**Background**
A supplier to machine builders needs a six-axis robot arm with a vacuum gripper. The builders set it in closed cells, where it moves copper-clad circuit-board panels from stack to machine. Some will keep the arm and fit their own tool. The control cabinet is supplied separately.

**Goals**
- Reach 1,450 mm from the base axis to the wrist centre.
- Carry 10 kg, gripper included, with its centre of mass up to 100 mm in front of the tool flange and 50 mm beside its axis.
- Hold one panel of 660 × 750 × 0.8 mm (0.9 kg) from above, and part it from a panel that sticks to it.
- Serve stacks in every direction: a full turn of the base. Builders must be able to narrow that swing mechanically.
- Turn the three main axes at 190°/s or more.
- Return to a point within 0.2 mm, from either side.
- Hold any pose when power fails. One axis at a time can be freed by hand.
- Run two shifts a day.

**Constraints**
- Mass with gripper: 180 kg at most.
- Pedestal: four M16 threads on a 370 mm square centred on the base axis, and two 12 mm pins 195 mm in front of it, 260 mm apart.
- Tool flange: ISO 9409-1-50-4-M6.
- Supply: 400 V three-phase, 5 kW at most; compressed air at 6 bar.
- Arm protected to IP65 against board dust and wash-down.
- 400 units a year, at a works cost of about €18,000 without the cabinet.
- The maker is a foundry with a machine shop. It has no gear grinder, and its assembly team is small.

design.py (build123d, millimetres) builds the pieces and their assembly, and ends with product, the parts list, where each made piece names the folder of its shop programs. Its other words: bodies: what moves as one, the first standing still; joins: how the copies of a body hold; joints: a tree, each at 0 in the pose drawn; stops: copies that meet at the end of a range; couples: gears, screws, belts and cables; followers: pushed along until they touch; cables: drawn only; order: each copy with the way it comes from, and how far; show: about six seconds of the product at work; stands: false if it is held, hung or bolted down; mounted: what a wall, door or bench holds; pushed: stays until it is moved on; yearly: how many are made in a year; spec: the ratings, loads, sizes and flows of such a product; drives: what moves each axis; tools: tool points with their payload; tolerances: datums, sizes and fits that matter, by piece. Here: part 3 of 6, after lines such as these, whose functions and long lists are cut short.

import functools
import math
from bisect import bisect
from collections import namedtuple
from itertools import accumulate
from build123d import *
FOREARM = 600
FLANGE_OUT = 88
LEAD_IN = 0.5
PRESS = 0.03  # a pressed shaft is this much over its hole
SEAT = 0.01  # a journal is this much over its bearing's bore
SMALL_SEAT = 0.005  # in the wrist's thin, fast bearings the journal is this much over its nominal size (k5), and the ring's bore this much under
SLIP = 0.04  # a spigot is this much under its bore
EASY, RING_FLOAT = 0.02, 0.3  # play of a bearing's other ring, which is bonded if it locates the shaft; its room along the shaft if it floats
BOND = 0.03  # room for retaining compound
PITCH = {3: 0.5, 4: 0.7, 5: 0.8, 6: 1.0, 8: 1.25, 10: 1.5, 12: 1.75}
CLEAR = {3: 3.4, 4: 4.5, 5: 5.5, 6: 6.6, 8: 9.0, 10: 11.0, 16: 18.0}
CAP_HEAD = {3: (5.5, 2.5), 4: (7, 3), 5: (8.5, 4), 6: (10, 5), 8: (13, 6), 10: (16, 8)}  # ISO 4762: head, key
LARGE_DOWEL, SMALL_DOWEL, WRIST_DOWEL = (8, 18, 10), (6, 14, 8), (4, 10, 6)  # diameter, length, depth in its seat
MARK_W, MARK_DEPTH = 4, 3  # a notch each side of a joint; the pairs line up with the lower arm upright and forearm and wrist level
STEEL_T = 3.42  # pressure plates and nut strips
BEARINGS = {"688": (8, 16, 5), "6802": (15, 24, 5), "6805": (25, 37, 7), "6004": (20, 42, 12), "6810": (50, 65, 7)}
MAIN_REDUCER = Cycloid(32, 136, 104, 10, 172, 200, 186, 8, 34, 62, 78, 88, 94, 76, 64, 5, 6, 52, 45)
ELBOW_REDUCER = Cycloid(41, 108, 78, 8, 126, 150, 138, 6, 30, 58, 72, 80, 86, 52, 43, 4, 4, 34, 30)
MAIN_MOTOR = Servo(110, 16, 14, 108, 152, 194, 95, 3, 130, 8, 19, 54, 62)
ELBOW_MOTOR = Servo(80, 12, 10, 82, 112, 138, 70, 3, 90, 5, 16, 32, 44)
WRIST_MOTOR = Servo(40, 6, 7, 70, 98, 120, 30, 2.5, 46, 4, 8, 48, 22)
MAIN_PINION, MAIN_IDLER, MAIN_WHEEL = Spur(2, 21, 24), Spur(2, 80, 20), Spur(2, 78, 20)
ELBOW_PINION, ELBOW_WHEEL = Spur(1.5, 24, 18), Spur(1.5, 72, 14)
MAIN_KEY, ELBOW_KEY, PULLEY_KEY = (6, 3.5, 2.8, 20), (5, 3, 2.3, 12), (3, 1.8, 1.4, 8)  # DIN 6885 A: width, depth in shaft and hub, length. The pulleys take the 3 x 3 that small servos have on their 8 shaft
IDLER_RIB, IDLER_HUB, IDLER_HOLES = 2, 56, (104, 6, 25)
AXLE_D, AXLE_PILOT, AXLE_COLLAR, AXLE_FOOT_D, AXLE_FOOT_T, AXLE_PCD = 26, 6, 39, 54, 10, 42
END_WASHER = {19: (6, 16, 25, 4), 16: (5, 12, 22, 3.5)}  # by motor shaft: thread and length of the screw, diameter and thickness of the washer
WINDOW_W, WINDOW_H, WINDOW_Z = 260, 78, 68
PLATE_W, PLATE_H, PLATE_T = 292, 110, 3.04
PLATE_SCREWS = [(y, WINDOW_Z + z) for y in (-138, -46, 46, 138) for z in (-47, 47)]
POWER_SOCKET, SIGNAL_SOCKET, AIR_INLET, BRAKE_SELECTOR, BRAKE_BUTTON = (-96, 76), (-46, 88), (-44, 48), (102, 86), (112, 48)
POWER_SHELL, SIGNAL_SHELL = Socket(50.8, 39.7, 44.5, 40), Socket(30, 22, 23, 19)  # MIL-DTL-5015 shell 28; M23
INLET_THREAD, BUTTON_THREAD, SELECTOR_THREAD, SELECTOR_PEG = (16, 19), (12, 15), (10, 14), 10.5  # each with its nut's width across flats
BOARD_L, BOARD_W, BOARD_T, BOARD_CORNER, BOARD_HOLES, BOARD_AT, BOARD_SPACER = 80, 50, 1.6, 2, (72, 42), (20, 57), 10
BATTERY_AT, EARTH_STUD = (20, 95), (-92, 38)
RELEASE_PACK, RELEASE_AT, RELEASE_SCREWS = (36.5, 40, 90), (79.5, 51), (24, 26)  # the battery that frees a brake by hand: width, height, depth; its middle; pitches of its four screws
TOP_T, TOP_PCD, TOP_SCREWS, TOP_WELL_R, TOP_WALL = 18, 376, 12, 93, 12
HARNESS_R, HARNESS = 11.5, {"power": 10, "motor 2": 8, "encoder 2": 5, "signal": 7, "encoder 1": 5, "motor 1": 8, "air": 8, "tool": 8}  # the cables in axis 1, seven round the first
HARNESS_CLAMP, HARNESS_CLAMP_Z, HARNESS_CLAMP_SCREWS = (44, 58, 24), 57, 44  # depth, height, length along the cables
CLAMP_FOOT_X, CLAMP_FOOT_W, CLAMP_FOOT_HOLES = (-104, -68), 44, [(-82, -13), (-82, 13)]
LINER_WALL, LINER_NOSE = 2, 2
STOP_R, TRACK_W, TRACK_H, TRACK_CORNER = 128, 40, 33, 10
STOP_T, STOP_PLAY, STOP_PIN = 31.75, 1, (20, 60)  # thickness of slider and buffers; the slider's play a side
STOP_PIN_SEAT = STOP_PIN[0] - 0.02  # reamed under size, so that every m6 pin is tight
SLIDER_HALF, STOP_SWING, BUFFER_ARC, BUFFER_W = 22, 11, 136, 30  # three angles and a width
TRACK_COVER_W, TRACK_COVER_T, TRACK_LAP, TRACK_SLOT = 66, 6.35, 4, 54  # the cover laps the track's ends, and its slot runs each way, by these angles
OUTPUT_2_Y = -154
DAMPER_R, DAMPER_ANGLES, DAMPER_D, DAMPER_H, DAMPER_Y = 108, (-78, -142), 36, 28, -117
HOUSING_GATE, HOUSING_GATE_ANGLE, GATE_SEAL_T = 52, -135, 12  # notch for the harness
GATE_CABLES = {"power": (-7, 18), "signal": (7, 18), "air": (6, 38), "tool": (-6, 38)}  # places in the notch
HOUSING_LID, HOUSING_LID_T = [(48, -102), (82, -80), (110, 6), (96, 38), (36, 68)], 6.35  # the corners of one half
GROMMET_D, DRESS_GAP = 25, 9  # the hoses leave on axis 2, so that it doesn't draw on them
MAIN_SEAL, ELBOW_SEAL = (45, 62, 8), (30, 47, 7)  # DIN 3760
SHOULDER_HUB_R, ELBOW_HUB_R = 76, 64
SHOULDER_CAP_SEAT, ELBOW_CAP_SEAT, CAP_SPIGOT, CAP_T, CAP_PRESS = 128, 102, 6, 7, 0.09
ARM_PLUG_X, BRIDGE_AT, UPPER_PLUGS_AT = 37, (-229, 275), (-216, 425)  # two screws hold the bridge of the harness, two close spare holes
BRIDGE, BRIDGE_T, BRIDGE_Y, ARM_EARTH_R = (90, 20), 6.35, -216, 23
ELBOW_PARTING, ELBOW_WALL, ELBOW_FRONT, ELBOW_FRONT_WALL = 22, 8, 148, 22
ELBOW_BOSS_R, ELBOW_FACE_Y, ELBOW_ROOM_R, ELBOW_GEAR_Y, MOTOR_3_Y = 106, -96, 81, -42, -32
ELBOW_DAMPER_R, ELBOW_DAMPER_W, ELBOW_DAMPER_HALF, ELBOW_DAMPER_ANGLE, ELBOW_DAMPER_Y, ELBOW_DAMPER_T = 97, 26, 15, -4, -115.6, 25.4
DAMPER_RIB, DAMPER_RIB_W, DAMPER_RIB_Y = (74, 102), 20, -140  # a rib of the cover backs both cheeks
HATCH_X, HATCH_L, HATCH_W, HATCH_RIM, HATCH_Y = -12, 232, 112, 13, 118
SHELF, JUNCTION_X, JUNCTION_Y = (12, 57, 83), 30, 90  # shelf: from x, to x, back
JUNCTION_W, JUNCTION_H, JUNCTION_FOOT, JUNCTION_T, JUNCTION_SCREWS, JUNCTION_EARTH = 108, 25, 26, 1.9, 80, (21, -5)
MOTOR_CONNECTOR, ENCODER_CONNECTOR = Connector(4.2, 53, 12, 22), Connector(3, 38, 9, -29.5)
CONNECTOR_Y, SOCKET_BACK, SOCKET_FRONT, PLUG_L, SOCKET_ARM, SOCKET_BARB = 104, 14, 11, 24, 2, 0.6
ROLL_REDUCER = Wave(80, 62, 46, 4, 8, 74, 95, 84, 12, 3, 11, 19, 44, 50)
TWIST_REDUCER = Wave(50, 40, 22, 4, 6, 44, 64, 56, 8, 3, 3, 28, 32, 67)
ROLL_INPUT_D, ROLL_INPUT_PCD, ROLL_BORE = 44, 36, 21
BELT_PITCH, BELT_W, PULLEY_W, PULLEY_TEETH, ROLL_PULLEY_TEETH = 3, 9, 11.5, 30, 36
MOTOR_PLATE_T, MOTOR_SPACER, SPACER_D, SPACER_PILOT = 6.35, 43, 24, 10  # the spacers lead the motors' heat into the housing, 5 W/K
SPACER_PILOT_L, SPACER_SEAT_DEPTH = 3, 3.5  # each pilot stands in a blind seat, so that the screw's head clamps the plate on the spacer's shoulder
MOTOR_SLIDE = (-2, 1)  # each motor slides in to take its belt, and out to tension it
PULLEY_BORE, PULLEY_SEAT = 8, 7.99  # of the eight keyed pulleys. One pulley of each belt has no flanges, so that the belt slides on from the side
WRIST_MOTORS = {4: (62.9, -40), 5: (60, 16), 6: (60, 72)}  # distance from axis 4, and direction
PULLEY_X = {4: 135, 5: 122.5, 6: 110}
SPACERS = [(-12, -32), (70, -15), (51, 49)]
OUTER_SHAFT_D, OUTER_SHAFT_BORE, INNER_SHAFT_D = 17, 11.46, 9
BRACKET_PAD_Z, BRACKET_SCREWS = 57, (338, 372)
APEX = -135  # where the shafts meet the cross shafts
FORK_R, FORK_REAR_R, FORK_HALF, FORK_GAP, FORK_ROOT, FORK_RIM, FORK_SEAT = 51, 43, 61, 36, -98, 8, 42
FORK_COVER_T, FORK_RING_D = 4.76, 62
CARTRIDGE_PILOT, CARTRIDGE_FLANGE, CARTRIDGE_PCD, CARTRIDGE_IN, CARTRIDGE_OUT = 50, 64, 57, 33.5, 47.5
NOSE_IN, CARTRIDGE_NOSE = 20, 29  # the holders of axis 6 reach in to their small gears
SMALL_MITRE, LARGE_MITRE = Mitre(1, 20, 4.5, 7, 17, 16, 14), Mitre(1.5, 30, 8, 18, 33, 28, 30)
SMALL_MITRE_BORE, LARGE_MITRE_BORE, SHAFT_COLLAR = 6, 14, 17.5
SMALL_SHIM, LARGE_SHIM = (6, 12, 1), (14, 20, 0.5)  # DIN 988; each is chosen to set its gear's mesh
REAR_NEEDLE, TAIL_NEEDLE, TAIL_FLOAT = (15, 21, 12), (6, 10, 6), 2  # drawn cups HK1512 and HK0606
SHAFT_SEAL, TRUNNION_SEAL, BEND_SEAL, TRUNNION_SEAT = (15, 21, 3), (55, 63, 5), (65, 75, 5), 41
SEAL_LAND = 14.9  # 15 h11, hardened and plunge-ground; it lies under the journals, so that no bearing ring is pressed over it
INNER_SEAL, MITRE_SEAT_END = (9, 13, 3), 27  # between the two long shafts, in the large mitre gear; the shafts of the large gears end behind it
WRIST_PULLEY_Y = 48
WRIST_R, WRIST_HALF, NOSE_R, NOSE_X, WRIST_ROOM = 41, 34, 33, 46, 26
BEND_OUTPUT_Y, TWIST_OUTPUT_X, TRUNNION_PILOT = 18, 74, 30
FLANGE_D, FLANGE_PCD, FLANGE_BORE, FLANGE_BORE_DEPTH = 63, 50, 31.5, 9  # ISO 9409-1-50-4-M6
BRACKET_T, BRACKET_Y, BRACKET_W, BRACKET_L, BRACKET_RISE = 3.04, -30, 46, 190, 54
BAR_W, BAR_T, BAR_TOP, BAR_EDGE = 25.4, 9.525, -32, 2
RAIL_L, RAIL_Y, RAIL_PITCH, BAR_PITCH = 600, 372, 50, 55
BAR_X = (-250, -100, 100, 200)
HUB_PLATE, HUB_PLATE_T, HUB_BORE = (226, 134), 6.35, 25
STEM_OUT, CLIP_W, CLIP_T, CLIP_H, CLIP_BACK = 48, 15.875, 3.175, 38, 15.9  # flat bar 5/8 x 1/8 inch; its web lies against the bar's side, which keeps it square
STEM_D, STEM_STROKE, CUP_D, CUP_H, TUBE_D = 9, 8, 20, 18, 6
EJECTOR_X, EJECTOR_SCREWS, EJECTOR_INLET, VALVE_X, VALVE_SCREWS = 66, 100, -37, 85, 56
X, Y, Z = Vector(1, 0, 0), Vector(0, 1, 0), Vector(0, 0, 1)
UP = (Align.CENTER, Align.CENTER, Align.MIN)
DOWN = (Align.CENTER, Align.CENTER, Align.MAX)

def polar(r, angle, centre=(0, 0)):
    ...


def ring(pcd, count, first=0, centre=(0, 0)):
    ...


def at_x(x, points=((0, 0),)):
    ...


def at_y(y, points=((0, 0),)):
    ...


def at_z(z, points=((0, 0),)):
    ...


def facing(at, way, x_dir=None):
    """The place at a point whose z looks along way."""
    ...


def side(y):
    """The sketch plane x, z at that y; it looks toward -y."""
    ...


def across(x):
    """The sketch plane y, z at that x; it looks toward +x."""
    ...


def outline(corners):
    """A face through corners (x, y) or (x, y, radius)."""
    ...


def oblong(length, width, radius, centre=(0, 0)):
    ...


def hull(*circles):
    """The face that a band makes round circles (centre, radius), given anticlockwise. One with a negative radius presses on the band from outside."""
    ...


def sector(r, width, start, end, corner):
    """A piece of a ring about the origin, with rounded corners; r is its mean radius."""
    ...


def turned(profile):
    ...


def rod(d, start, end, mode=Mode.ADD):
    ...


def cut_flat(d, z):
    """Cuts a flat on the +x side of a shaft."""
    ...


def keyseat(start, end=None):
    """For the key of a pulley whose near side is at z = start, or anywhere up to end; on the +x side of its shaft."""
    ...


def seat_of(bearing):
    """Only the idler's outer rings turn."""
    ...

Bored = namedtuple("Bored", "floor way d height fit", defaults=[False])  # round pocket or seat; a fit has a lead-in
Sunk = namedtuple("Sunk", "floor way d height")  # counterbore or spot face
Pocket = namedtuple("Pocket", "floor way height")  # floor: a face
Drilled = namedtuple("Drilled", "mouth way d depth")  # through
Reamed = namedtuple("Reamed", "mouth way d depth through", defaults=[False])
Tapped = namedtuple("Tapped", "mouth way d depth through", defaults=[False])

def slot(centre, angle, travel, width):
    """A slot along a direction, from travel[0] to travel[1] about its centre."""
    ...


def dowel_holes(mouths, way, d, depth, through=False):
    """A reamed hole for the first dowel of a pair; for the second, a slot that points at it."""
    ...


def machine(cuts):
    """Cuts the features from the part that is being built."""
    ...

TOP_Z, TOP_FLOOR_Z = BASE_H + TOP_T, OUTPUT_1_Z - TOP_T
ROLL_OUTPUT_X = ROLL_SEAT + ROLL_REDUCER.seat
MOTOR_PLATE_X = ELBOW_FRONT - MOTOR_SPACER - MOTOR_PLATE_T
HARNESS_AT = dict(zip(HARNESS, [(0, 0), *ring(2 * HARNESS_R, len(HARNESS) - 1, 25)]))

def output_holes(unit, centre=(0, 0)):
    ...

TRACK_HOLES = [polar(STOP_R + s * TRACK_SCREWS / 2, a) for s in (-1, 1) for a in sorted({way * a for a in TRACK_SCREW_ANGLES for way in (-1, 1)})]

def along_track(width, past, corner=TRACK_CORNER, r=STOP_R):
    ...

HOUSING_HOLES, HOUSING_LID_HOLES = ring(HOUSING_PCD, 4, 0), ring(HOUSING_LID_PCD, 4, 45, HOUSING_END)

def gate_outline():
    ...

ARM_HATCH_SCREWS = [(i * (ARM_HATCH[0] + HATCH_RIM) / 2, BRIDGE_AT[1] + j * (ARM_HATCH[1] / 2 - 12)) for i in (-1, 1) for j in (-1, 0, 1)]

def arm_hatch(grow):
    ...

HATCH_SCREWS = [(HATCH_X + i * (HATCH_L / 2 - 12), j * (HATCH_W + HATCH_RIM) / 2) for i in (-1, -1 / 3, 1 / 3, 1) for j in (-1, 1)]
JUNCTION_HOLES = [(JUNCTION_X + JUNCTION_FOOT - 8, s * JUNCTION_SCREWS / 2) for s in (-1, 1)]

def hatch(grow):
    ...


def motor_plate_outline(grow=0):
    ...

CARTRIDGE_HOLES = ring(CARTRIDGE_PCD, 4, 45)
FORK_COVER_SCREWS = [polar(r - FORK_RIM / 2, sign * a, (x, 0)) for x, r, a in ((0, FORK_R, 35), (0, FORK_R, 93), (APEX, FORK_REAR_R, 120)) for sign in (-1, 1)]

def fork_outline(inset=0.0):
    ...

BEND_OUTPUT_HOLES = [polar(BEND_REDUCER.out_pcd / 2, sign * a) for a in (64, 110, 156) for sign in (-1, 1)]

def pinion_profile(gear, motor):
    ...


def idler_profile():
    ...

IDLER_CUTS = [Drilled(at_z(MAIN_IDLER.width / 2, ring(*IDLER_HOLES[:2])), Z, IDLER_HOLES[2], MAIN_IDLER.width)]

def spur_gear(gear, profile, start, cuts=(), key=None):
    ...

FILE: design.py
def make_main_pinion():
    return spur_gear(MAIN_PINION, pinion_profile(MAIN_PINION, MAIN_MOTOR), 0, key=MAIN_KEY)


def make_elbow_pinion():
    return spur_gear(ELBOW_PINION, pinion_profile(ELBOW_PINION, ELBOW_MOTOR), 0, key=ELBOW_KEY)


def make_idler():
    return spur_gear(MAIN_IDLER, idler_profile(), -MAIN_IDLER.width / 2, IDLER_CUTS)


# Turned pieces, about z


def lathe_piece(profile, cuts=(), flats=()):
    with BuildPart() as piece:
        turned(profile)
        machine(cuts)
        for d, z in flats:
            cut_flat(d, z)
    return piece.part


AXLE_GROOVE = AXLE_COLLAR + 2 * BEARINGS["6004"][2] + IDLER_RIB
CIRCLIP = (19, 1.3, 1.2)  # DIN 471 20: groove, its width, the ring's thickness
IDLER_AXLE = [(0, -AXLE_PILOT), (20 - SLIP / 2, -AXLE_PILOT, LEAD_IN), (20 - SLIP / 2, 0), (AXLE_FOOT_D, 0, LEAD_IN), (AXLE_FOOT_D, AXLE_FOOT_T, LEAD_IN), (AXLE_D, AXLE_FOOT_T, 1.5),
              (AXLE_D, AXLE_COLLAR, 0.3), (20 - EASY, AXLE_COLLAR), (20 - EASY, AXLE_GROOVE), (CIRCLIP[0], AXLE_GROOVE),
              (CIRCLIP[0], AXLE_GROOVE + CIRCLIP[1]), (20 - EASY, AXLE_GROOVE + CIRCLIP[1]), (20 - EASY, AXLE_GROOVE + 5, 1), (0, AXLE_GROOVE + 5)]
IDLER_AXLE_CUTS = [Drilled(at_z(AXLE_FOOT_T, ring(AXLE_PCD, 4, 45)), Z, CLEAR[6], AXLE_FOOT_T)]


def make_idler_axle():
    return lathe_piece(IDLER_AXLE, IDLER_AXLE_CUTS)


def tube_profile(unit, length, wall):
    return [(unit.tube_d - 2 * wall, 0, 0.8), (unit.tube_d + PRESS, 0, 0.8), (unit.tube_d + PRESS, length, 0.8), (unit.tube_d - 2 * wall, length, 0.8)]


MAIN_TUBE, ELBOW_TUBE = tube_profile(MAIN_REDUCER, -3 - OUTPUT_2_Y, 3), tube_profile(ELBOW_REDUCER, MOTOR_3_Y + 2 - OUTPUT_2_Y, 2.5)


def make_main_cable_tube():
    return lathe_piece(MAIN_TUBE)


def make_elbow_cable_tube():
    return lathe_piece(ELBOW_TUBE)


def liner_profile(unit, tube):
    """Covers the steel of a cable tube and of its pressure plate, which holds the collar against the tube's end; z = 0 is the output face."""
    outside, collar, nose, end = tube[0][0] - 0.4, unit.tube_d - 3.2, -TOP_T - STEEL_T - LINER_NOSE, tube[-1][1] + 0.5
    bore = tube[0][0] - 2 * LINER_WALL
    return [(bore, nose, 1), (outside, nose), (outside, -TOP_T + 0.2), (collar, -TOP_T + 0.2), (collar, 0, 0.3), (outside, 0), (outside, end, 0.3), (bore, end, 1)]


MAIN_LINER, ELBOW_LINER = liner_profile(MAIN_REDUCER, MAIN_TUBE), liner_profile(ELBOW_REDUCER, ELBOW_TUBE)


def make_main_liner():
    return lathe_piece(MAIN_LINER)


def make_elbow_liner():
    return lathe_piece(ELBOW_LINER)


def cap_profile(r, seat, field, edge):
    return [(0, 2), (seat - 8, 2), (seat - 8, -CAP_SPIGOT), (seat + CAP_PRESS, -CAP_SPIGOT, 1), (seat + CAP_PRESS, 0), (2 * r - 3, 0), (2 * r - 3, CAP_T, edge), (field, CAP_T), (field - 2, CAP_T - 1), (0, CAP_T - 1)]


SHOULDER_CAP, ELBOW_CAP = cap_profile(SHOULDER_HUB_R, SHOULDER_CAP_SEAT, 122, 5), cap_profile(ELBOW_HUB_R, ELBOW_CAP_SEAT, 112, 3)


def make_shoulder_cap():
    return lathe_piece(SHOULDER_CAP)


def make_elbow_cap():
    return lathe_piece(ELBOW_CAP)


# The three coaxial shafts of the wrist; z is the distance from axis 3
ROLL_INPUT_X, APEX_X = ROLL_OUTPUT_X - ROLL_REDUCER.end, FOREARM + APEX
ROLL_BEARING_X, FRONT_BEARING_X = ELBOW_FRONT + 1, APEX_X - LARGE_MITRE.front - BEARINGS["688"][2]
DRIVE_TUBE = [(19, PULLEY_X[4] + REAR_NEEDLE[2] + 1), (REAR_NEEDLE[1] - PRESS, PULLEY_X[4] + REAR_NEEDLE[2] + 1), (REAR_NEEDLE[1] - PRESS, PULLEY_X[4], 0.3), (25 - BOND, PULLEY_X[4], LEAD_IN),
              (25 - BOND, ROLL_BEARING_X - 2), (25 + SEAT, ROLL_BEARING_X - 1), (25 + SEAT, ROLL_BEARING_X + BEARINGS["6805"][2]), (28, ROLL_BEARING_X + BEARINGS["6805"][2]), (28, ROLL_INPUT_X - 6),
              (ROLL_INPUT_D, ROLL_INPUT_X - 6, LEAD_IN), (ROLL_INPUT_D, ROLL_INPUT_X, LEAD_IN), (24 - SLIP, ROLL_INPUT_X), (24 - SLIP, ROLL_INPUT_X + 2, LEAD_IN), (19, ROLL_INPUT_X + 2)]
DRIVE_TUBE_CUTS = [Drilled(at_z(ROLL_INPUT_X, ring(ROLL_INPUT_PCD, 4)), Z, CLEAR[3], 6)]
BEARING_W, JOURNAL, FRONT_JOURNAL = BEARINGS["6802"][2], BEARINGS["6802"][0] + SMALL_SEAT, BEARINGS["688"][0] + SMALL_SEAT


def seal_land(start):
    """Between the journal that begins at start and the outer one; z runs outward from the apex of the mitre gears."""
    near, far = start + BEARING_W, CARTRIDGE_OUT - BEARING_W
    return [(JOURNAL, near), (SEAL_LAND, near), (SEAL_LAND, far), (JOURNAL, far)]


OUTER_SHAFT = [(OUTER_SHAFT_BORE, PULLEY_X[5]), (15 - PRESS, PULLEY_X[5], LEAD_IN), (15 - PRESS, ROLL_BEARING_X), (OUTER_SHAFT_D, ROLL_BEARING_X), (OUTER_SHAFT_D, APEX_X - CARTRIDGE_OUT),
               (JOURNAL, APEX_X - CARTRIDGE_OUT), *[(d, APEX_X - z) for d, z in seal_land(CARTRIDGE_IN)[::-1]], (JOURNAL, APEX_X - CARTRIDGE_IN, 0.3), (LARGE_MITRE_BORE - BOND, APEX_X - CARTRIDGE_IN),
               (LARGE_MITRE_BORE - BOND, APEX_X - MITRE_SEAT_END, LEAD_IN), (OUTER_SHAFT_BORE, APEX_X - MITRE_SEAT_END)]
# The ball bearing in the large mitre gear locates the inner shaft and takes its gear's thrust; its tail floats on needles in the motor plate
TAIL_X, TAIL_SHOULDER, FRONT_SHOULDER = MOTOR_PLATE_X - TAIL_FLOAT, MOTOR_PLATE_X + MOTOR_PLATE_T + TAIL_FLOAT, APEX_X - LARGE_MITRE.front
INNER_SHAFT = [(0, TAIL_X), (6 - PRESS, TAIL_X, LEAD_IN), (6 - PRESS, TAIL_SHOULDER), (PULLEY_SEAT, TAIL_SHOULDER, 0.2), (PULLEY_SEAT, PULLEY_X[6] + PULLEY_W), (INNER_SHAFT_D, PULLEY_X[6] + PULLEY_W),
               (INNER_SHAFT_D, FRONT_BEARING_X, 0.2), (FRONT_JOURNAL, FRONT_BEARING_X), (FRONT_JOURNAL, FRONT_SHOULDER, 0.3), (SMALL_MITRE_BORE - BOND, FRONT_SHOULDER),
               (SMALL_MITRE_BORE - BOND, APEX_X - SMALL_MITRE.front, LEAD_IN), (0, APEX_X - SMALL_MITRE.front)]
DRIVE_TUBE_FLAT, OUTER_SHAFT_FLAT = ((d, PULLEY_X[axis] + PULLEY_W / 2) for d, axis in ((25, 4), (15, 5)))
INNER_SHAFT_KEYSEAT = keyseat(PULLEY_X[6])
SPACER = [(CLEAR[5], -SPACER_PILOT_L), (SPACER_PILOT + PRESS, -SPACER_PILOT_L, LEAD_IN), (SPACER_PILOT + PRESS, 0), (SPACER_D, 0, 0.3), (SPACER_D, MOTOR_SPACER, 0.3), (CLEAR[5], MOTOR_SPACER)]


def make_drive_tube():
    return lathe_piece(DRIVE_TUBE, DRIVE_TUBE_CUTS, [DRIVE_TUBE_FLAT])


def make_outer_shaft():
    return lathe_piece(OUTER_SHAFT, flats=[OUTER_SHAFT_FLAT])


def make_inner_shaft():
    return lathe_piece(INNER_SHAFT, [INNER_SHAFT_KEYSEAT])


def make_motor_spacer():
    return lathe_piece(SPACER)


# Cross shafts and their holders; z runs outward from the apex of the mitre gears
CROSS_END, CROSS_SHAFT_KEYSEAT = WRIST_PULLEY_Y + PULLEY_W, keyseat(WRIST_PULLEY_Y)
SMALL_MITRE_SEAT = SMALL_MITRE.back + SMALL_SHIM[2]
PULLEY_STUB = [(JOURNAL, WRIST_PULLEY_Y, LEAD_IN), (PULLEY_SEAT, WRIST_PULLEY_Y), (PULLEY_SEAT, CROSS_END, LEAD_IN), (0, CROSS_END)]
BEND_SHAFT = [(0, MITRE_SEAT_END), (LARGE_MITRE_BORE - BOND, MITRE_SEAT_END, LEAD_IN), (LARGE_MITRE_BORE - BOND, CARTRIDGE_IN), (JOURNAL, CARTRIDGE_IN, 0.3), *seal_land(CARTRIDGE_IN), *PULLEY_STUB]
TWIST_SHAFT = [(0, SMALL_MITRE.front), (SMALL_MITRE_BORE - BOND, SMALL_MITRE.front, LEAD_IN), (SMALL_MITRE_BORE - BOND, SMALL_MITRE_SEAT),
               (SHAFT_COLLAR, SMALL_MITRE_SEAT, 0.3), (SHAFT_COLLAR, NOSE_IN), (JOURNAL, NOSE_IN), *seal_land(NOSE_IN), *PULLEY_STUB]


def bearing_seats(start):
    """The bearing beside the gear locates the shaft, the outer one floats; between them lies the bore of the lip seal."""
    seat, seal, floor = seat_of("6802"), SHAFT_SEAL[1], CARTRIDGE_OUT - BEARING_W - RING_FLOAT
    return [(seat, CARTRIDGE_OUT, 0.3), (seat, floor), (seal, floor, 0.2), (seal, start + BEARING_W), (seat, start + BEARING_W), (seat, start, 0.3)]


CARTRIDGE_RIM = [(CARTRIDGE_PILOT - SLIP, CARTRIDGE_IN, LEAD_IN), (CARTRIDGE_PILOT - SLIP, FORK_SEAT), (CARTRIDGE_FLANGE - SLIP, FORK_SEAT), (CARTRIDGE_FLANGE - SLIP, CARTRIDGE_OUT, LEAD_IN)]
CARTRIDGE = [*CARTRIDGE_RIM, *bearing_seats(CARTRIDGE_IN)]
LONG_CARTRIDGE = [(CARTRIDGE_NOSE, NOSE_IN, LEAD_IN), (CARTRIDGE_NOSE, CARTRIDGE_IN), *CARTRIDGE_RIM, *bearing_seats(NOSE_IN)]
CARTRIDGE_CUTS = [Drilled(at_z(CARTRIDGE_OUT, CARTRIDGE_HOLES), Z, CLEAR[3], CARTRIDGE_OUT - FORK_SEAT)]
TRUNNION = [(TRUNNION_PILOT - SLIP, NOSE_IN, LEAD_IN), (TRUNNION_PILOT - SLIP, WRIST_HALF), (TRUNNION_SEAL[0], WRIST_HALF, 1), (TRUNNION_SEAL[0], TRUNNION_SEAT), (50 + SEAT, TRUNNION_SEAT),
            (50 + SEAT, CARTRIDGE_OUT, LEAD_IN), *bearing_seats(NOSE_IN)]
TRUNNION_HEADS = CARTRIDGE_OUT - 4.5
TRUNNION_CUTS = [Drilled(at_z(CARTRIDGE_OUT, BEND_OUTPUT_HOLES), Z, CLEAR[4], CARTRIDGE_OUT - WRIST_HALF), Sunk(at_z(TRUNNION_HEADS, BEND_OUTPUT_HOLES), Z, 8, 4.5)]


def make_bend_shaft():
    return lathe_piece(BEND_SHAFT, [CROSS_SHAFT_KEYSEAT])


def make_twist_shaft():
    return lathe_piece(TWIST_SHAFT, [CROSS_SHAFT_KEYSEAT])


def make_cartridge():
    return lathe_piece(CARTRIDGE, CARTRIDGE_CUTS)


def make_long_cartridge():
    return lathe_piece(LONG_CARTRIDGE, CARTRIDGE_CUTS)


def make_trunnion():
    return lathe_piece(TRUNNION, TRUNNION_CUTS)


# Tool flange to ISO 9409-1-50-4-M6 and the adapter under it; z = 0 is the tool face
FLANGE_BACK, ADAPTER_L = TWIST_OUTPUT_X - FLANGE_OUT, -BAR_TOP - HUB_PLATE_T
FLANGE_HOLES, FLANGE_PIN, TWIST_OUTPUT_HOLES = ring(FLANGE_PCD, 4, 45), (FLANGE_PCD / 2, 0), ring(TWIST_REDUCER.out_pcd, TWIST_REDUCER.out_n)
TOOL_FLANGE = [(0, FLANGE_BACK), (TWIST_REDUCER.out_d, FLANGE_BACK), (TWIST_REDUCER.out_d, FLANGE_BACK - 2, 0.3), (FLANGE_D, FLANGE_BACK - 2, LEAD_IN), (FLANGE_D, 0, LEAD_IN), (FLANGE_BORE, 0, LEAD_IN),
               (FLANGE_BORE, -FLANGE_BORE_DEPTH), (0, -FLANGE_BORE_DEPTH)]
TOOL_FLANGE_CUTS = [Drilled(at_z(-FLANGE_BORE_DEPTH, TWIST_OUTPUT_HOLES), Z, CLEAR[4], -FLANGE_BACK - FLANGE_BORE_DEPTH), Tapped(at_z(0, FLANGE_HOLES), Z, 6, 2 - FLANGE_BACK, through=True),
                    Reamed(at_z(0, [FLANGE_PIN]), Z, 6, 7), Reamed([Vector(-FLANGE_D / 2, 0, FLANGE_BACK / 2)], -X, MARK_W, MARK_DEPTH)]  # the last is the zero mark of axis 6
ADAPTER_SPIGOT = FLANGE_BORE - 4 * SLIP  # easy in its bore, so that spigot and pin go in together
HUB_SPIGOT, ADAPTER_SCREWS = HUB_BORE - 2 * SLIP, ring(FLANGE_PCD, 2, 90)
ADAPTER = [(20, -4), (ADAPTER_SPIGOT, -4, LEAD_IN), (ADAPTER_SPIGOT, 0), (FLANGE_D, 0, LEAD_IN), (FLANGE_D, ADAPTER_L, LEAD_IN), (HUB_SPIGOT, ADAPTER_L), (HUB_SPIGOT, ADAPTER_L + 5, LEAD_IN), (20, ADAPTER_L + 5)]

ADAPTER_CUTS = [Drilled(at_z(0, FLANGE_HOLES), -Z, CLEAR[6], ADAPTER_L), Reamed(at_z(0, [FLANGE_PIN]), -Z, 6, 7), Reamed(at_z(ADAPTER_L, [FLANGE_PIN]), Z, 6, SMALL_DOWEL[2]),
                Tapped(at_z(ADAPTER_L, ADAPTER_SCREWS), Z, 4, 10)]


def make_tool_flange():
    return lathe_piece(TOOL_FLANGE, TOOL_FLANGE_CUTS)


def make_adapter():
    return lathe_piece(ADAPTER, ADAPTER_CUTS)


# Plates: each lies on z = 0


def plate(face, thickness, cuts):
    with BuildPart() as piece:
        extrude(face, thickness, dir=Z)
        machine(cuts)
    return piece.part


def corners(length, width, centre):
    return [(centre[0] + i * length / 2, centre[1] + j * width / 2) for i in (-1, 1) for j in (-1, 1)]


POWER_HOLES, SIGNAL_HOLES, BOARD_POSTS = corners(POWER_SHELL.pitch, POWER_SHELL.pitch, POWER_SOCKET), corners(SIGNAL_SHELL.pitch, SIGNAL_SHELL.pitch, SIGNAL_SOCKET), corners(*BOARD_HOLES, BOARD_AT)
BATTERY_HOLES = [(BATTERY_AT[0] + x, BATTERY_AT[1]) for x in (-34, 34)]
RELEASE_HOLES, RELEASE_THREADS = (corners(*RELEASE_SCREWS, centre) for centre in (RELEASE_AT, (0, 0)))
CONNECTOR_PLATE = oblong(PLATE_W, PLATE_H, 8, (0, WINDOW_Z))
PLATE_OPENINGS = {POWER_SOCKET: POWER_SHELL.tail + 1, SIGNAL_SOCKET: SIGNAL_SHELL.tail + 1, AIR_INLET: INLET_THREAD[0] + 0.2, BRAKE_BUTTON: BUTTON_THREAD[0] + 0.2,
                  BRAKE_SELECTOR: SELECTOR_THREAD[0] + 0.2, polar(SELECTOR_PEG, 0, BRAKE_SELECTOR): 3.2}
CONNECTOR_PLATE_CUTS = [Drilled(at_z(PLATE_T, [*PLATE_SCREWS, EARTH_STUD]), Z, CLEAR[5], PLATE_T), *[Drilled(at_z(PLATE_T, [at]), Z, d, PLATE_T) for at, d in PLATE_OPENINGS.items()],
                        Tapped(at_z(PLATE_T, POWER_HOLES + SIGNAL_HOLES + BOARD_POSTS + BATTERY_HOLES), Z, 3, PLATE_T, through=True),
                        Drilled(at_z(PLATE_T, RELEASE_HOLES), Z, CLEAR[3], PLATE_T)]
SERVICE_COVER = hatch(HATCH_RIM - 0.5)
SERVICE_COVER_CUTS = [Drilled(at_z(PLATE_T, HATCH_SCREWS), Z, CLEAR[5], PLATE_T)]
ARM_COVER = arm_hatch(HATCH_RIM - 0.5)
ARM_COVER_CUTS = [Drilled(at_z(PLATE_T, ARM_HATCH_SCREWS), Z, CLEAR[5], PLATE_T)]
HOUSING_LID_OUTLINE = outline([(s * x, y, 10) for s in (1, -1) for x, y in HOUSING_LID[::s]])
HOUSING_LID_CUTS = [Drilled(at_z(HOUSING_LID_T, HOUSING_LID_HOLES), Z, CLEAR[6], HOUSING_LID_T), Drilled(at_z(HOUSING_LID_T), Z, GROMMET_D, HOUSING_LID_T)]
HUB_SCREWS, EJECTOR_HOLES = corners(2 * BAR_X[2], 2 * BAR_PITCH, (0, 0)), corners(2 * EJECTOR_X, EJECTOR_SCREWS, (0, 0))
VALVE_HOLES = [(VALVE_X, s * VALVE_SCREWS / 2) for s in (-1, 1)]
HUB_PLATE_OUTLINE = oblong(*HUB_PLATE, 8)
HUB_PLATE_CUTS = [Drilled(at_z(HUB_PLATE_T, FLANGE_HOLES), Z, CLEAR[6], HUB_PLATE_T), Drilled(at_z(HUB_PLATE_T, HUB_SCREWS + ADAPTER_SCREWS), Z, CLEAR[4], HUB_PLATE_T),
                  Tapped(at_z(HUB_PLATE_T, EJECTOR_HOLES + VALVE_HOLES), Z, 4, HUB_PLATE_T, through=True),
                  Bored(at_z(0), Z, HUB_BORE, HUB_PLATE_T, fit=True), dowel_holes(at_z(HUB_PLATE_T, [(0, 0), FLANGE_PIN]), Z, SMALL_DOWEL[0], HUB_PLATE_T)[1]]
WRIST_MOTOR_HOLES = [polar(r + k * WRIST_MOTOR.pcd / 2, a) for r, a in WRIST_MOTORS.values() for k in (-1, 1)]
MOTOR_SLOTS = [slot(polar(r + k * WRIST_MOTOR.pcd / 2, a), a, MOTOR_SLIDE, CLEAR[4] if k else WRIST_MOTOR.pilot_d + 0.1) for k in (0, -1, 1) for r, a in WRIST_MOTORS.values()]
MOTOR_PLATE_CUTS = [*[Pocket(floor, Z, MOTOR_PLATE_T) for floor in MOTOR_SLOTS], Bored(at_z(0), Z, TAIL_NEEDLE[1] - PRESS, MOTOR_PLATE_T, fit=True),
                    Bored(at_z(MOTOR_PLATE_T - SPACER_SEAT_DEPTH, SPACERS), Z, SPACER_PILOT, SPACER_SEAT_DEPTH, fit=True), Drilled(at_z(MOTOR_PLATE_T, SPACERS), Z, CLEAR[5], MOTOR_PLATE_T)]
FORK_COVER_CUTS = [Bored(at_z(FORK_COVER_T - 1.5), Z, FORK_RING_D, 1.5), Drilled(at_z(FORK_COVER_T, FORK_COVER_SCREWS), Z, CLEAR[3], FORK_COVER_T)]
# Steel plates spread the load of the reducers' output screws over the castings
MAIN_PRESSURE_PLATE, ELBOW_PRESSURE_PLATE = (Face(Wire.make_circle(seat / 2 - 2.5)) for seat in (SHOULDER_CAP_SEAT, ELBOW_CAP_SEAT))
MAIN_PRESSURE_CUTS, ELBOW_PRESSURE_CUTS = ([Drilled(at_z(STEEL_T, output_holes(unit)), Z, CLEAR[unit.out_m], STEEL_T), Drilled(at_z(STEEL_T), Z, tube[0][0], STEEL_T)]
                                           for unit, tube in ((MAIN_REDUCER, MAIN_TUBE), (ELBOW_REDUCER, ELBOW_TUBE)))
ELBOW_PRESSURE_CUTS.append(Drilled(at_z(STEEL_T, [(0, ARM_EARTH_R)]), Z, CLEAR[5], STEEL_T))
# Each wrist motor is screwed from behind, through the motor plate, into a strip; its pulley passes through both
NUT_STRIP_HOLES = ring(WRIST_MOTOR.pcd, 2)
NUT_STRIP = hull((NUT_STRIP_HOLES[0], 6), ((0, 0), 19), (NUT_STRIP_HOLES[1], 6), ((0, 0), 19))
NUT_STRIP_CUTS = [Drilled(at_z(STEEL_T), Z, WRIST_MOTOR.pilot_d, STEEL_T), Tapped(at_z(STEEL_T, NUT_STRIP_HOLES), Z, WRIST_MOTOR.m, STEEL_T, through=True)]
BRIDGE_OUTLINE = oblong(*BRIDGE, 8)
BRIDGE_CUTS = [Tapped(at_z(BRIDGE_T, ring(2 * ARM_PLUG_X, 2)), Z, 8, BRIDGE_T, through=True), Tapped(at_z(BRIDGE_T), Z, 5, BRIDGE_T, through=True)]
SLIDER = sector(STOP_R, TRACK_W - 2 * STOP_PLAY, -SLIDER_HALF, SLIDER_HALF, 4)
SLIDER_CUTS = [Reamed(at_z(STOP_T, [(STOP_R, 0)]), Z, STOP_PIN_SEAT, STOP_T, through=True)]
BUFFER = sector(STOP_R, BUFFER_W, -BUFFER_ARC / 2, BUFFER_ARC / 2, 6)  # of polyurethane, 47 Shore D; the elbow's damper has 55
TRACK_COVER, TRACK_COVER_SLOT = along_track(TRACK_COVER_W, TRACK_LAP), sector(STOP_R, STOP_PIN[0] + 4, -TRACK_SLOT, TRACK_SLOT, STOP_PIN[0] / 2)
TRACK_COVER_CUTS = [Drilled(at_z(TRACK_COVER_T, TRACK_HOLES), Z, CLEAR[6], TRACK_COVER_T), Pocket(TRACK_COVER_SLOT, Z, TRACK_COVER_T)]
ELBOW_DAMPER = (sector(ELBOW_DAMPER_R, ELBOW_DAMPER_W, -ELBOW_DAMPER_HALF, ELBOW_DAMPER_HALF, 1) - oblong(80, DAMPER_RIB_W + 0.2, 3.5, (DAMPER_RIB[1] + 4 - 40, 0))).face()


def make_connector_plate():
    return plate(CONNECTOR_PLATE, PLATE_T, CONNECTOR_PLATE_CUTS)


def make_service_cover():
    return plate(SERVICE_COVER, PLATE_T, SERVICE_COVER_CUTS)


def make_hub_plate():
    return plate(HUB_PLATE_OUTLINE, HUB_PLATE_T, HUB_PLATE_CUTS)


def make_motor_plate():
    return plate(motor_plate_outline(), MOTOR_PLATE_T, MOTOR_PLATE_CUTS)


def make_main_pressure_plate():
    return plate(MAIN_PRESSURE_PLATE, STEEL_T, MAIN_PRESSURE_CUTS)


def make_elbow_pressure_plate():
    return plate(ELBOW_PRESSURE_PLATE, STEEL_T, ELBOW_PRESSURE_CUTS)


def make_nut_strip():
    return plate(NUT_STRIP, STEEL_T, NUT_STRIP_CUTS)


def make_harness_bridge():
    return plate(BRIDGE_OUTLINE, BRIDGE_T, BRIDGE_CUTS)


def make_arm_cover():
    return plate(ARM_COVER, PLATE_T, ARM_COVER_CUTS)


def make_housing_lid():
    return plate(HOUSING_LID_OUTLINE, HOUSING_LID_T, HOUSING_LID_CUTS)


def make_stop_slider():
    return plate(SLIDER, STOP_T, SLIDER_CUTS)


def make_stop_buffer():
    return plate(BUFFER, STOP_T, [])


def make_track_cover():
    return plate(TRACK_COVER, TRACK_COVER_T, TRACK_COVER_CUTS)


def make_elbow_damper():
    return plate(ELBOW_DAMPER, ELBOW_DAMPER_T, [])


def make_fork_cover():
    with BuildPart() as cover:
        extrude(fork_outline(), FORK_COVER_T, dir=Z)
        chamfer(cover.edges().group_by(Axis.Z)[-1], 1)
        machine(FORK_COVER_CUTS)
    return cover.part


def make_encoder_board():
    return plate(oblong(BOARD_L, BOARD_W, BOARD_CORNER), BOARD_T, [Drilled(at_z(BOARD_T, corners(*BOARD_HOLES, (0, 0))), Z, 3.2, BOARD_T)])


# Two angles of sheet: the foot lies on z = 0 and runs along x, the upright has its outside on x = 0
CLAMP_ANGLE = (CLAMP_FOOT_X[1] - CLAMP_FOOT_X[0], TOP_FLOOR_Z - HARNESS_CLAMP_Z + HARNESS_CLAMP[1] / 2, CLAMP_FOOT_W, STEEL_T)  # foot, height, width, thickness
CLAMP_ANGLE_CUTS = [Drilled(at_z(STEEL_T, [(x - CLAMP_FOOT_X[0], y) for x, y in CLAMP_FOOT_HOLES]), Z, CLEAR[5], STEEL_T),
                    Tapped(at_x(0, [(0, TOP_FLOOR_Z - HARNESS_CLAMP_Z + s * HARNESS_CLAMP_SCREWS / 2) for s in (-1, 1)]), -X, 5, STEEL_T, through=True)]
JUNCTION_ANGLE = (JUNCTION_FOOT, JUNCTION_H, JUNCTION_W, JUNCTION_T)
JUNCTION_WINDOWS = [(plug.width + 2 * SOCKET_ARM + 0.3, plug.height + 0.3, 0.5, (-plug.z, CONNECTOR_Y - JUNCTION_Y)) for plug in (MOTOR_CONNECTOR, ENCODER_CONNECTOR)]
JUNCTION_CUTS = [Drilled(at_z(JUNCTION_T, [(x - JUNCTION_X, z) for x, z in JUNCTION_HOLES]), Z, CLEAR[5], JUNCTION_T), *[Pocket(across(0) * oblong(*window), X, JUNCTION_T) for window in JUNCTION_WINDOWS]]


def sheet_angle(sizes, cuts):
    foot, height, width, t = sizes
    with BuildPart() as angle:
        extrude(side(0) * outline([(0, 0, 2 * t), (foot, 0), (foot, t), (t, t, t), (t, height), (0, height)]), width / 2, both=True)
        machine(cuts)
    return angle.part


def make_clamp_bracket():
    return sheet_angle(CLAMP_ANGLE, CLAMP_ANGLE_CUTS)


def make_junction_bracket():
    return sheet_angle(JUNCTION_ANGLE, JUNCTION_CUTS)


# Hose bracket: a foot on the forearm's pad and a leaning blade; x as on the forearm, z = 0 on the pad
BRACKET_FOOT = (BRACKET_SCREWS[0] - 14, BRACKET_SCREWS[1] + 14, 12)  # from x, to x, to y
BRACKET_ROOT = (BRACKET_FOOT[0] + BRACKET_FOOT[1]) / 2, 4 * BRACKET_T


def on_blade(along, aside=0):
    return polar(aside, BRACKET_RISE + 90, polar(along, BRACKET_RISE, BRACKET_ROOT))


BLADE = [(BRACKET_FOOT[1], 2 * BRACKET_T), (BRACKET_FOOT[1], 5 * BRACKET_T), (*on_blade(BRACKET_L, -BRACKET_W / 2), 3), (*on_blade(BRACKET_L, -8), 2), (*on_blade(BRACKET_L - 18, -8), 6),
         (*on_blade(BRACKET_L - 18, 8), 6), (*on_blade(BRACKET_L, 8), 2), (*on_blade(BRACKET_L, BRACKET_W / 2), 3), (BRACKET_FOOT[0], 5 * BRACKET_T), (BRACKET_FOOT[0], 2 * BRACKET_T)]
BLADE_CLAMP, BLADE_HOLES = on_blade(BRACKET_L - 42), [on_blade(s, 10) for s in (50, 85)]


def make_hose_bracket():
    t, (start, end, toe) = BRACKET_T, BRACKET_FOOT
    with BuildPart() as bracket:
        with BuildSketch(across(start)):
            with BuildLine():
                Polyline((BRACKET_Y + t, t), (toe, t), (toe, 0), (BRACKET_Y + t, 0))
                RadiusArc((BRACKET_Y + t, 0), (BRACKET_Y - t, 2 * t), 2 * t)
                Line((BRACKET_Y - t, 2 * t), (BRACKET_Y, 2 * t))
                RadiusArc((BRACKET_Y, 2 * t), (BRACKET_Y + t, t), -t)
            make_face()
        extrude(amount=end - start)
        extrude(side(BRACKET_Y) * outline(BLADE), t)
        machine([Drilled(at_z(t, [(x, 0) for x in BRACKET_SCREWS]), Z, CLEAR[6], t), Drilled(at_y(BRACKET_Y, BLADE_HOLES), Y, 5, t), Drilled(at_y(BRACKET_Y, [BLADE_CLAMP]), Y, CLEAR[5], t)])
    return bracket.part


# Bars of the suction frame: along x, the top on z = 0, with a row of tapped holes and slots between them
BAR_L, BAR_SCREWS, SLOT_W = 2 * RAIL_Y - BAR_W, (-7, 7), 11
RAIL_HOLES, BAR_HOLES = [RAIL_PITCH * (k + 0.5) for k in range(-6, 6)], [BAR_PITCH * k for k in range(-5, 6)]


def bar_cuts(holes, solid=()):
    gaps = [((a + b) / 2, b - a - 20) for a, b in zip(holes, holes[1:]) if (a + b) / 2 not in solid]
    return [Tapped(at_z(0, [(x, 0) for x in holes]), Z, 4, BAR_T, through=True),
            *[Pocket(Plane.XY.offset(-BAR_T) * hull(((x - (length - SLOT_W) / 2, 0), SLOT_W / 2), ((x + (length - SLOT_W) / 2, 0), SLOT_W / 2)), Z, BAR_T) for x, length in gaps]]


END_RAIL_CUTS = [*bar_cuts(RAIL_HOLES, BAR_X), Drilled(at_y(BAR_W / 2, [(x + d, -BAR_T / 2) for x in BAR_X for d in BAR_SCREWS]), Y, CLEAR[4], BAR_W)]
LONG_BAR_CUTS = [*bar_cuts(BAR_HOLES), *[Tapped(at_x(s * BAR_L / 2, [(d, -BAR_T / 2) for d in BAR_SCREWS]), X * s, 4, 12) for s in (1, -1)]]


def make_end_rail():
    with BuildPart() as rail:
        Box(RAIL_L, BAR_W, BAR_T, align=DOWN)
        chamfer(rail.edges().filter_by(Axis.X).group_by(Axis.Z)[-1], BAR_EDGE)  # clears the bend of the stem brackets
        machine(END_RAIL_CUTS)
    return rail.part


def make_long_bar():
    with BuildPart() as bar:
        Box(BAR_L, BAR_W, BAR_T, align=DOWN)
        chamfer(bar.edges().filter_by(Axis.X).group_by(Axis.Z)[-1], BAR_EDGE)
        machine(LONG_BAR_CUTS)
    return bar.part


CLIP_TIP, CLIP_LOW = STEM_OUT + CLIP_W / 2, CLIP_T - CLIP_H
CLIP_CUTS = [Drilled(at_z(CLIP_T), Z, CLEAR[4], CLIP_T), Drilled(at_z(CLIP_T, [(STEM_OUT, 0)]), Z, CLEAR[5], CLIP_T), Drilled(at_z(CLIP_LOW, [(STEM_OUT, 0)]), -Z, STEM_D + 1, CLIP_T)]


def make_stem_bracket():
    """A U of flat bar that straddles a bar: z = 0 is the underside of its upper leg, x = 0 its screw."""
    t = CLIP_T
    with BuildPart() as bracket:
        extrude(side(0) * outline([(CLIP_TIP, t), (-CLIP_BACK, t, 2 * t), (-CLIP_BACK, CLIP_LOW, 2 * t), (CLIP_TIP, CLIP_LOW), (CLIP_TIP, CLIP_LOW + t), (t - CLIP_BACK, CLIP_LOW + t, t),
                                   (t - CLIP_BACK, 0, t), (CLIP_TIP, 0)]), CLIP_W / 2, both=True)
        machine(CLIP_CUTS)
    return bracket.part


# Bought pieces


def holes(points, z, d, depth):
    """Plain holes in a bought piece, from z along z."""
    with Locations(*at_z(min(z, z + depth), points)):
        Cylinder(d / 2, abs(depth), align=UP, mode=Mode.SUBTRACT)


def hexagon(flats, start, end, mode=Mode.ADD):
    extrude(Plane.XY.offset(start) * outline(ring(flats / math.cos(math.pi / 6), 6)), end - start, mode=mode)


def sleeve(bore, outside, length, edge=0.3):
    return lathe_piece([(bore, 0), (outside, 0, edge), (outside, length, edge), (bore, length)])


@functools.cache
def make_cap_screw(d, length):
    head, key = CAP_HEAD[d]
    with BuildPart() as screw:
        turned([(0, -length), (d, -length, 0.4 * PITCH[d]), (d, 0), (head, 0), (head, d, d / 10), (0, d)])
        hexagon(key, 0.45 * d, d, Mode.SUBTRACT)
    return screw.part


def make_set_screw(d, length):
    with BuildPart() as screw:
        turned([(0, -length), (d, -length, 0.7 * PITCH[d]), (d, 0), (0, 0)])
        hexagon(d / 2, -0.4 * length, 0, Mode.SUBTRACT)
    return screw.part


def make_end_screw(motor):
    """The countersunk screw and its washer, which hold a pinion on its shaft; their tops lie on z = 0."""
    d, length, outside, thick = END_WASHER[motor.shaft_d]
    head, cone = 2.24 * d, 0.62 * d  # ISO 10642
    with BuildPart() as screw:
        turned([(0, -length), (d, -length, 0.6 * PITCH[d]), (d, -cone), (head, 0), (0, 0)])
        hexagon(CAP_HEAD[d][1] - 1, -0.44 * d, 0, Mode.SUBTRACT)
    return screw.part, lathe_piece([(CLEAR[d], -thick), (outside, -thick), (outside, 0, 1), (head, 0), (CLEAR[d], (CLEAR[d] - head) / 2)])


def make_washer(bore, outside, thickness):
    return lathe_piece([(bore, 0), (outside, 0), (outside, thickness), (bore, thickness)])


def make_eye_bolt(eye):
    d, length, bore, outside, height = eye
    with BuildPart() as bolt:
        with Locations(facing(Z * (height - outside / 2), Y, Z)):
            Torus((outside + bore) / 4, (outside - bore) / 4)
        split(bisect_by=Plane.XY.offset(1))
        turned([(0, -length), (d, -length, 1), (d, 0), (bore, 0), (bore, bore / 5), (0.6 * bore, bore / 3), (0, bore / 3)])
    return bolt.part


def make_lock_nut():
    with BuildPart() as nut:
        hexagon(8, 0, 4.7)
        turned([(0, 4.7), (7.5, 4.7), (7.5, 6.2, 0.5), (0, 6.2)])
        rod(5, 0, 6.2, Mode.SUBTRACT)
    return nut.part


LUG_T, LUG_MOUTH, EARTH_WASHER_T = 0.8, (17.8, 0, 2), 1


def make_earth_lug():
    """A ring terminal; its wire leaves along x."""
    with BuildPart() as lug:
        extrude(hull(((0, 0), 4.75), ((6.5, 0), 1.7)), LUG_T, dir=Z)
        with Locations(facing(Vector(LUG_MOUTH), -X)):
            rod(4.9, 0, 10.5)
            rod(3.2, 0, 7, Mode.SUBTRACT)
        rod(5.3, 0, LUG_T, Mode.SUBTRACT)
    return lug.part


def make_screw_plug(d, length, collar, key):
    with BuildPart() as plug:
        turned([(0, -length), (d, -length, 0.6), (d, 0), (collar, 0), (collar, 3, LEAD_IN), (0, 3)])
        hexagon(key, -2, 3, Mode.SUBTRACT)
    return plug.part


def make_dowel(d, length, over=SEAT):
    return lathe_piece([(0, 0), (d + over, 0, 0.6), (d + over, length, 0.6), (0, length)])


def make_spacer(d, flats, length, stud):
    with BuildPart() as spacer:
        hexagon(flats, 0, length)
        rod(d, -stud, 0)
        rod(d, length - min(2 * d + 1, length - 2), length, Mode.SUBTRACT)
    return spacer.part


def make_key(key):
    width, depth, hub, length = key
    with BuildPart() as piece:
        extrude(hull(((0, (width - length) / 2), width / 2), ((0, (length - width) / 2), width / 2)), width, dir=Z)
    return piece.part


def make_circlip():
    with BuildPart() as clip:
        rod(25, 0, CIRCLIP[2])
        rod(CIRCLIP[0], 0, CIRCLIP[2], Mode.SUBTRACT)
        Box(20, 3, 2, align=(Align.MIN, Align.CENTER, Align.MIN), mode=Mode.SUBTRACT)
    return clip.part


def make_bearing(name):
    """Inner and outer ring."""
    bore, outside, width = BEARINGS[name]
    race = bore + 0.32 * (outside - bore)
    return sleeve(bore - SMALL_SEAT * (name in ("688", "6802")), race, width, 0.1), lathe_piece([(race + 0.2, 0.3), (outside - 0.25 * (outside - bore), 0.3), (outside - 0.25 * (outside - bore), 0), (outside, 0, 0.2), (outside, width, 0.2),
                                                       (outside - 0.25 * (outside - bore), width), (outside - 0.25 * (outside - bore), width - 0.3), (race + 0.2, width - 0.3)])


def make_lip_seal(seal):
    shaft, bore, width = seal
    k = min(1, (bore - shaft) / 16)
    return lathe_piece([(shaft + 3 * k, 0), (bore, 0, 0.6 * k), (bore, width, 0.6 * k), (bore - 4.5 * k, width), (bore - 4.5 * k, 2 * k), (shaft + 5 * k, 2 * k), (shaft + 5 * k, width - 0.5 * k),
                        (shaft + 3 * k, width - 0.5 * k), (shaft, 0.72 * width), (shaft + 3 * k, 2 * k)])


def make_v_ring(seat, outside, width):
    bore = seat - 0.15 * (outside - seat)  # it is stretched onto its seat
    return lathe_piece([(bore, 0), (outside, 0, 1), (outside - 1, width - 5), (seat + 6, width - 5), (outside + 2, width - 1), (outside + 1, width), (bore, width - 4)])


def make_damper():
    return lathe_piece([(CLEAR[8], 0), (DAMPER_D, 0, 1), (DAMPER_D, DAMPER_H, 3), (15, DAMPER_H), (15, 12), (CLEAR[8], 12)])


def make_pad(length, width, height, radius):
    with BuildPart() as pad:
        extrude(oblong(length, width, radius), height)
        fillet(pad.edges().group_by(Axis.Z)[-1], 2.5)
        rod(CLEAR[6], 0, height, Mode.SUBTRACT)
        rod(11, max(height - 7, 3), height, Mode.SUBTRACT)
    return pad.part


# The three cable entries are slit to take the harness with its plugs; they are drawn closed and squeezed


def make_grommet():
    low = -HOUSING_LID_T - 3
    with BuildPart() as grommet:
        turned([(0, 3), (32, 3, 1), (32, 0), (GROMMET_D, 0), (GROMMET_D, -HOUSING_LID_T), (28, -HOUSING_LID_T), (26, low), (0, low)])
        holes(ring(DRESS_GAP, 2), low, HARNESS["air"], 3 - low)
    return grommet.part


def make_harness_grommet():
    """Closes the bore of axis 1 and carries the harness; z = 0 is the turret's top."""
    bore = MAIN_SEAL[0] + 5
    with BuildPart() as grommet:
        turned([(0, -8), (bore + 0.8, -8, 1), (bore + 0.8, 0), (bore + 6, 0), (bore + 6, 3, 1), (0, 3)])
        for name, d in HARNESS.items():
            holes([HARNESS_AT[name]], -8, d, 11)
    return grommet.part


def make_harness_clamp():
    """Two shells round a rubber insert; the cables run along z, and the two screws that draw the shells onto them along x."""
    depth, height, length = HARNESS_CLAMP
    with BuildPart() as clamp:
        extrude(oblong(depth, height, 2), length / 2, both=True)
        machine([Drilled(at_x(depth / 2, ring(HARNESS_CLAMP_SCREWS, 2)), X, CLEAR[5], depth)])
        for name, d in HARNESS.items():
            holes([HARNESS_AT[name]], -length / 2, d, length)
    return clamp.part


def make_connector(connector):
    """Socket and plug, mated. z = 0 is the rear of the bracket's upright; the plug comes from +z, its latch is on +y, and a rib keys it."""
    pitch, width, height, z = connector
    front, mouth, nose = JUNCTION_T + 0.1, JUNCTION_T + SOCKET_FRONT, (width - 2, height - 2)
    with BuildPart() as socket:
        extrude(Pos(0, 0, -SOCKET_BACK) * oblong(width, height, 0.5), SOCKET_BACK + mouth)
        extrude(Pos(0, 0, front) * oblong(width + 2 * SOCKET_ARM, height + 3, 0.5), 1.5)
        for s in (-1, 1):  # sprung arms with barbs
            inner, outer = width / 2, width / 2 + SOCKET_ARM
            arm = [(inner - 0.5, -SOCKET_BACK), (outer, -SOCKET_BACK), (outer, -4), (outer + SOCKET_BARB, -0.1), (outer, -0.1), (outer, front - 0.3), (outer - 0.9, front - 0.3), (outer - 0.9, 2 - SOCKET_BACK), (inner - 0.5, 2 - SOCKET_BACK)]
            extrude(side(0) * outline([(s * x, h) for x, h in arm]), height / 4, both=True)
        extrude(across(0) * outline([(height / 2, mouth - 1), (height / 2, mouth - 4), (height / 2 + SOCKET_BARB + 0.2, mouth - 4)]), 3, both=True)  # the latch's catch
        extrude(Pos(0, 0, mouth) * oblong(nose[0] + 0.2, nose[1] + 0.2, 0.5), 1 - SOCKET_FRONT, mode=Mode.SUBTRACT)
        with Locations((width / 4, -height / 2 + 1, mouth)):
            Box(1.6, 2, SOCKET_FRONT, align=DOWN)
    with BuildPart() as plug:
        extrude(Pos(0, 0, mouth) * oblong(*nose, 0.5), 1.5 - SOCKET_FRONT)
        extrude(Pos(0, 0, mouth) * oblong(width, height + 2, 1), 10)
        loft([Pos(0, 0, mouth + 10) * oblong(width, height + 2, 1), Pos(0, 0, mouth + PLUG_L) * oblong(18, height + 2, 1)])  # hood with a cable grip
        top = height / 2 + 1
        latch = [(top - 0.5, mouth + 4), (top - 0.5, mouth + 6), (top + 0.8, mouth + 6), (top + 0.8, mouth + 12), (top + 1.8, mouth + 12), (top + 1.8, mouth - 7), (top + 0.4, mouth - 7), (top - 0.8, mouth - 4.1),
                 (top + 0.8, mouth - 4.1), (top + 0.8, mouth + 4)]
        extrude(across(0) * outline(latch), 3, both=True)
        with Locations((width / 4, -height / 2 + 1, mouth)):
            Box(2, 2.4, SOCKET_FRONT, align=DOWN, mode=Mode.SUBTRACT)
    return socket.part, plug.part


def make_gate_grommet():
    with BuildPart() as grommet:
        extrude(gate_outline(), GATE_SEAL_T / 2, both=True)
        split(bisect_by=Plane.XZ, keep=Keep.BOTTOM)
        for name, at in GATE_CABLES.items():
            holes([at], -GATE_SEAL_T / 2, HARNESS[name], GATE_SEAL_T)
    return grommet.part
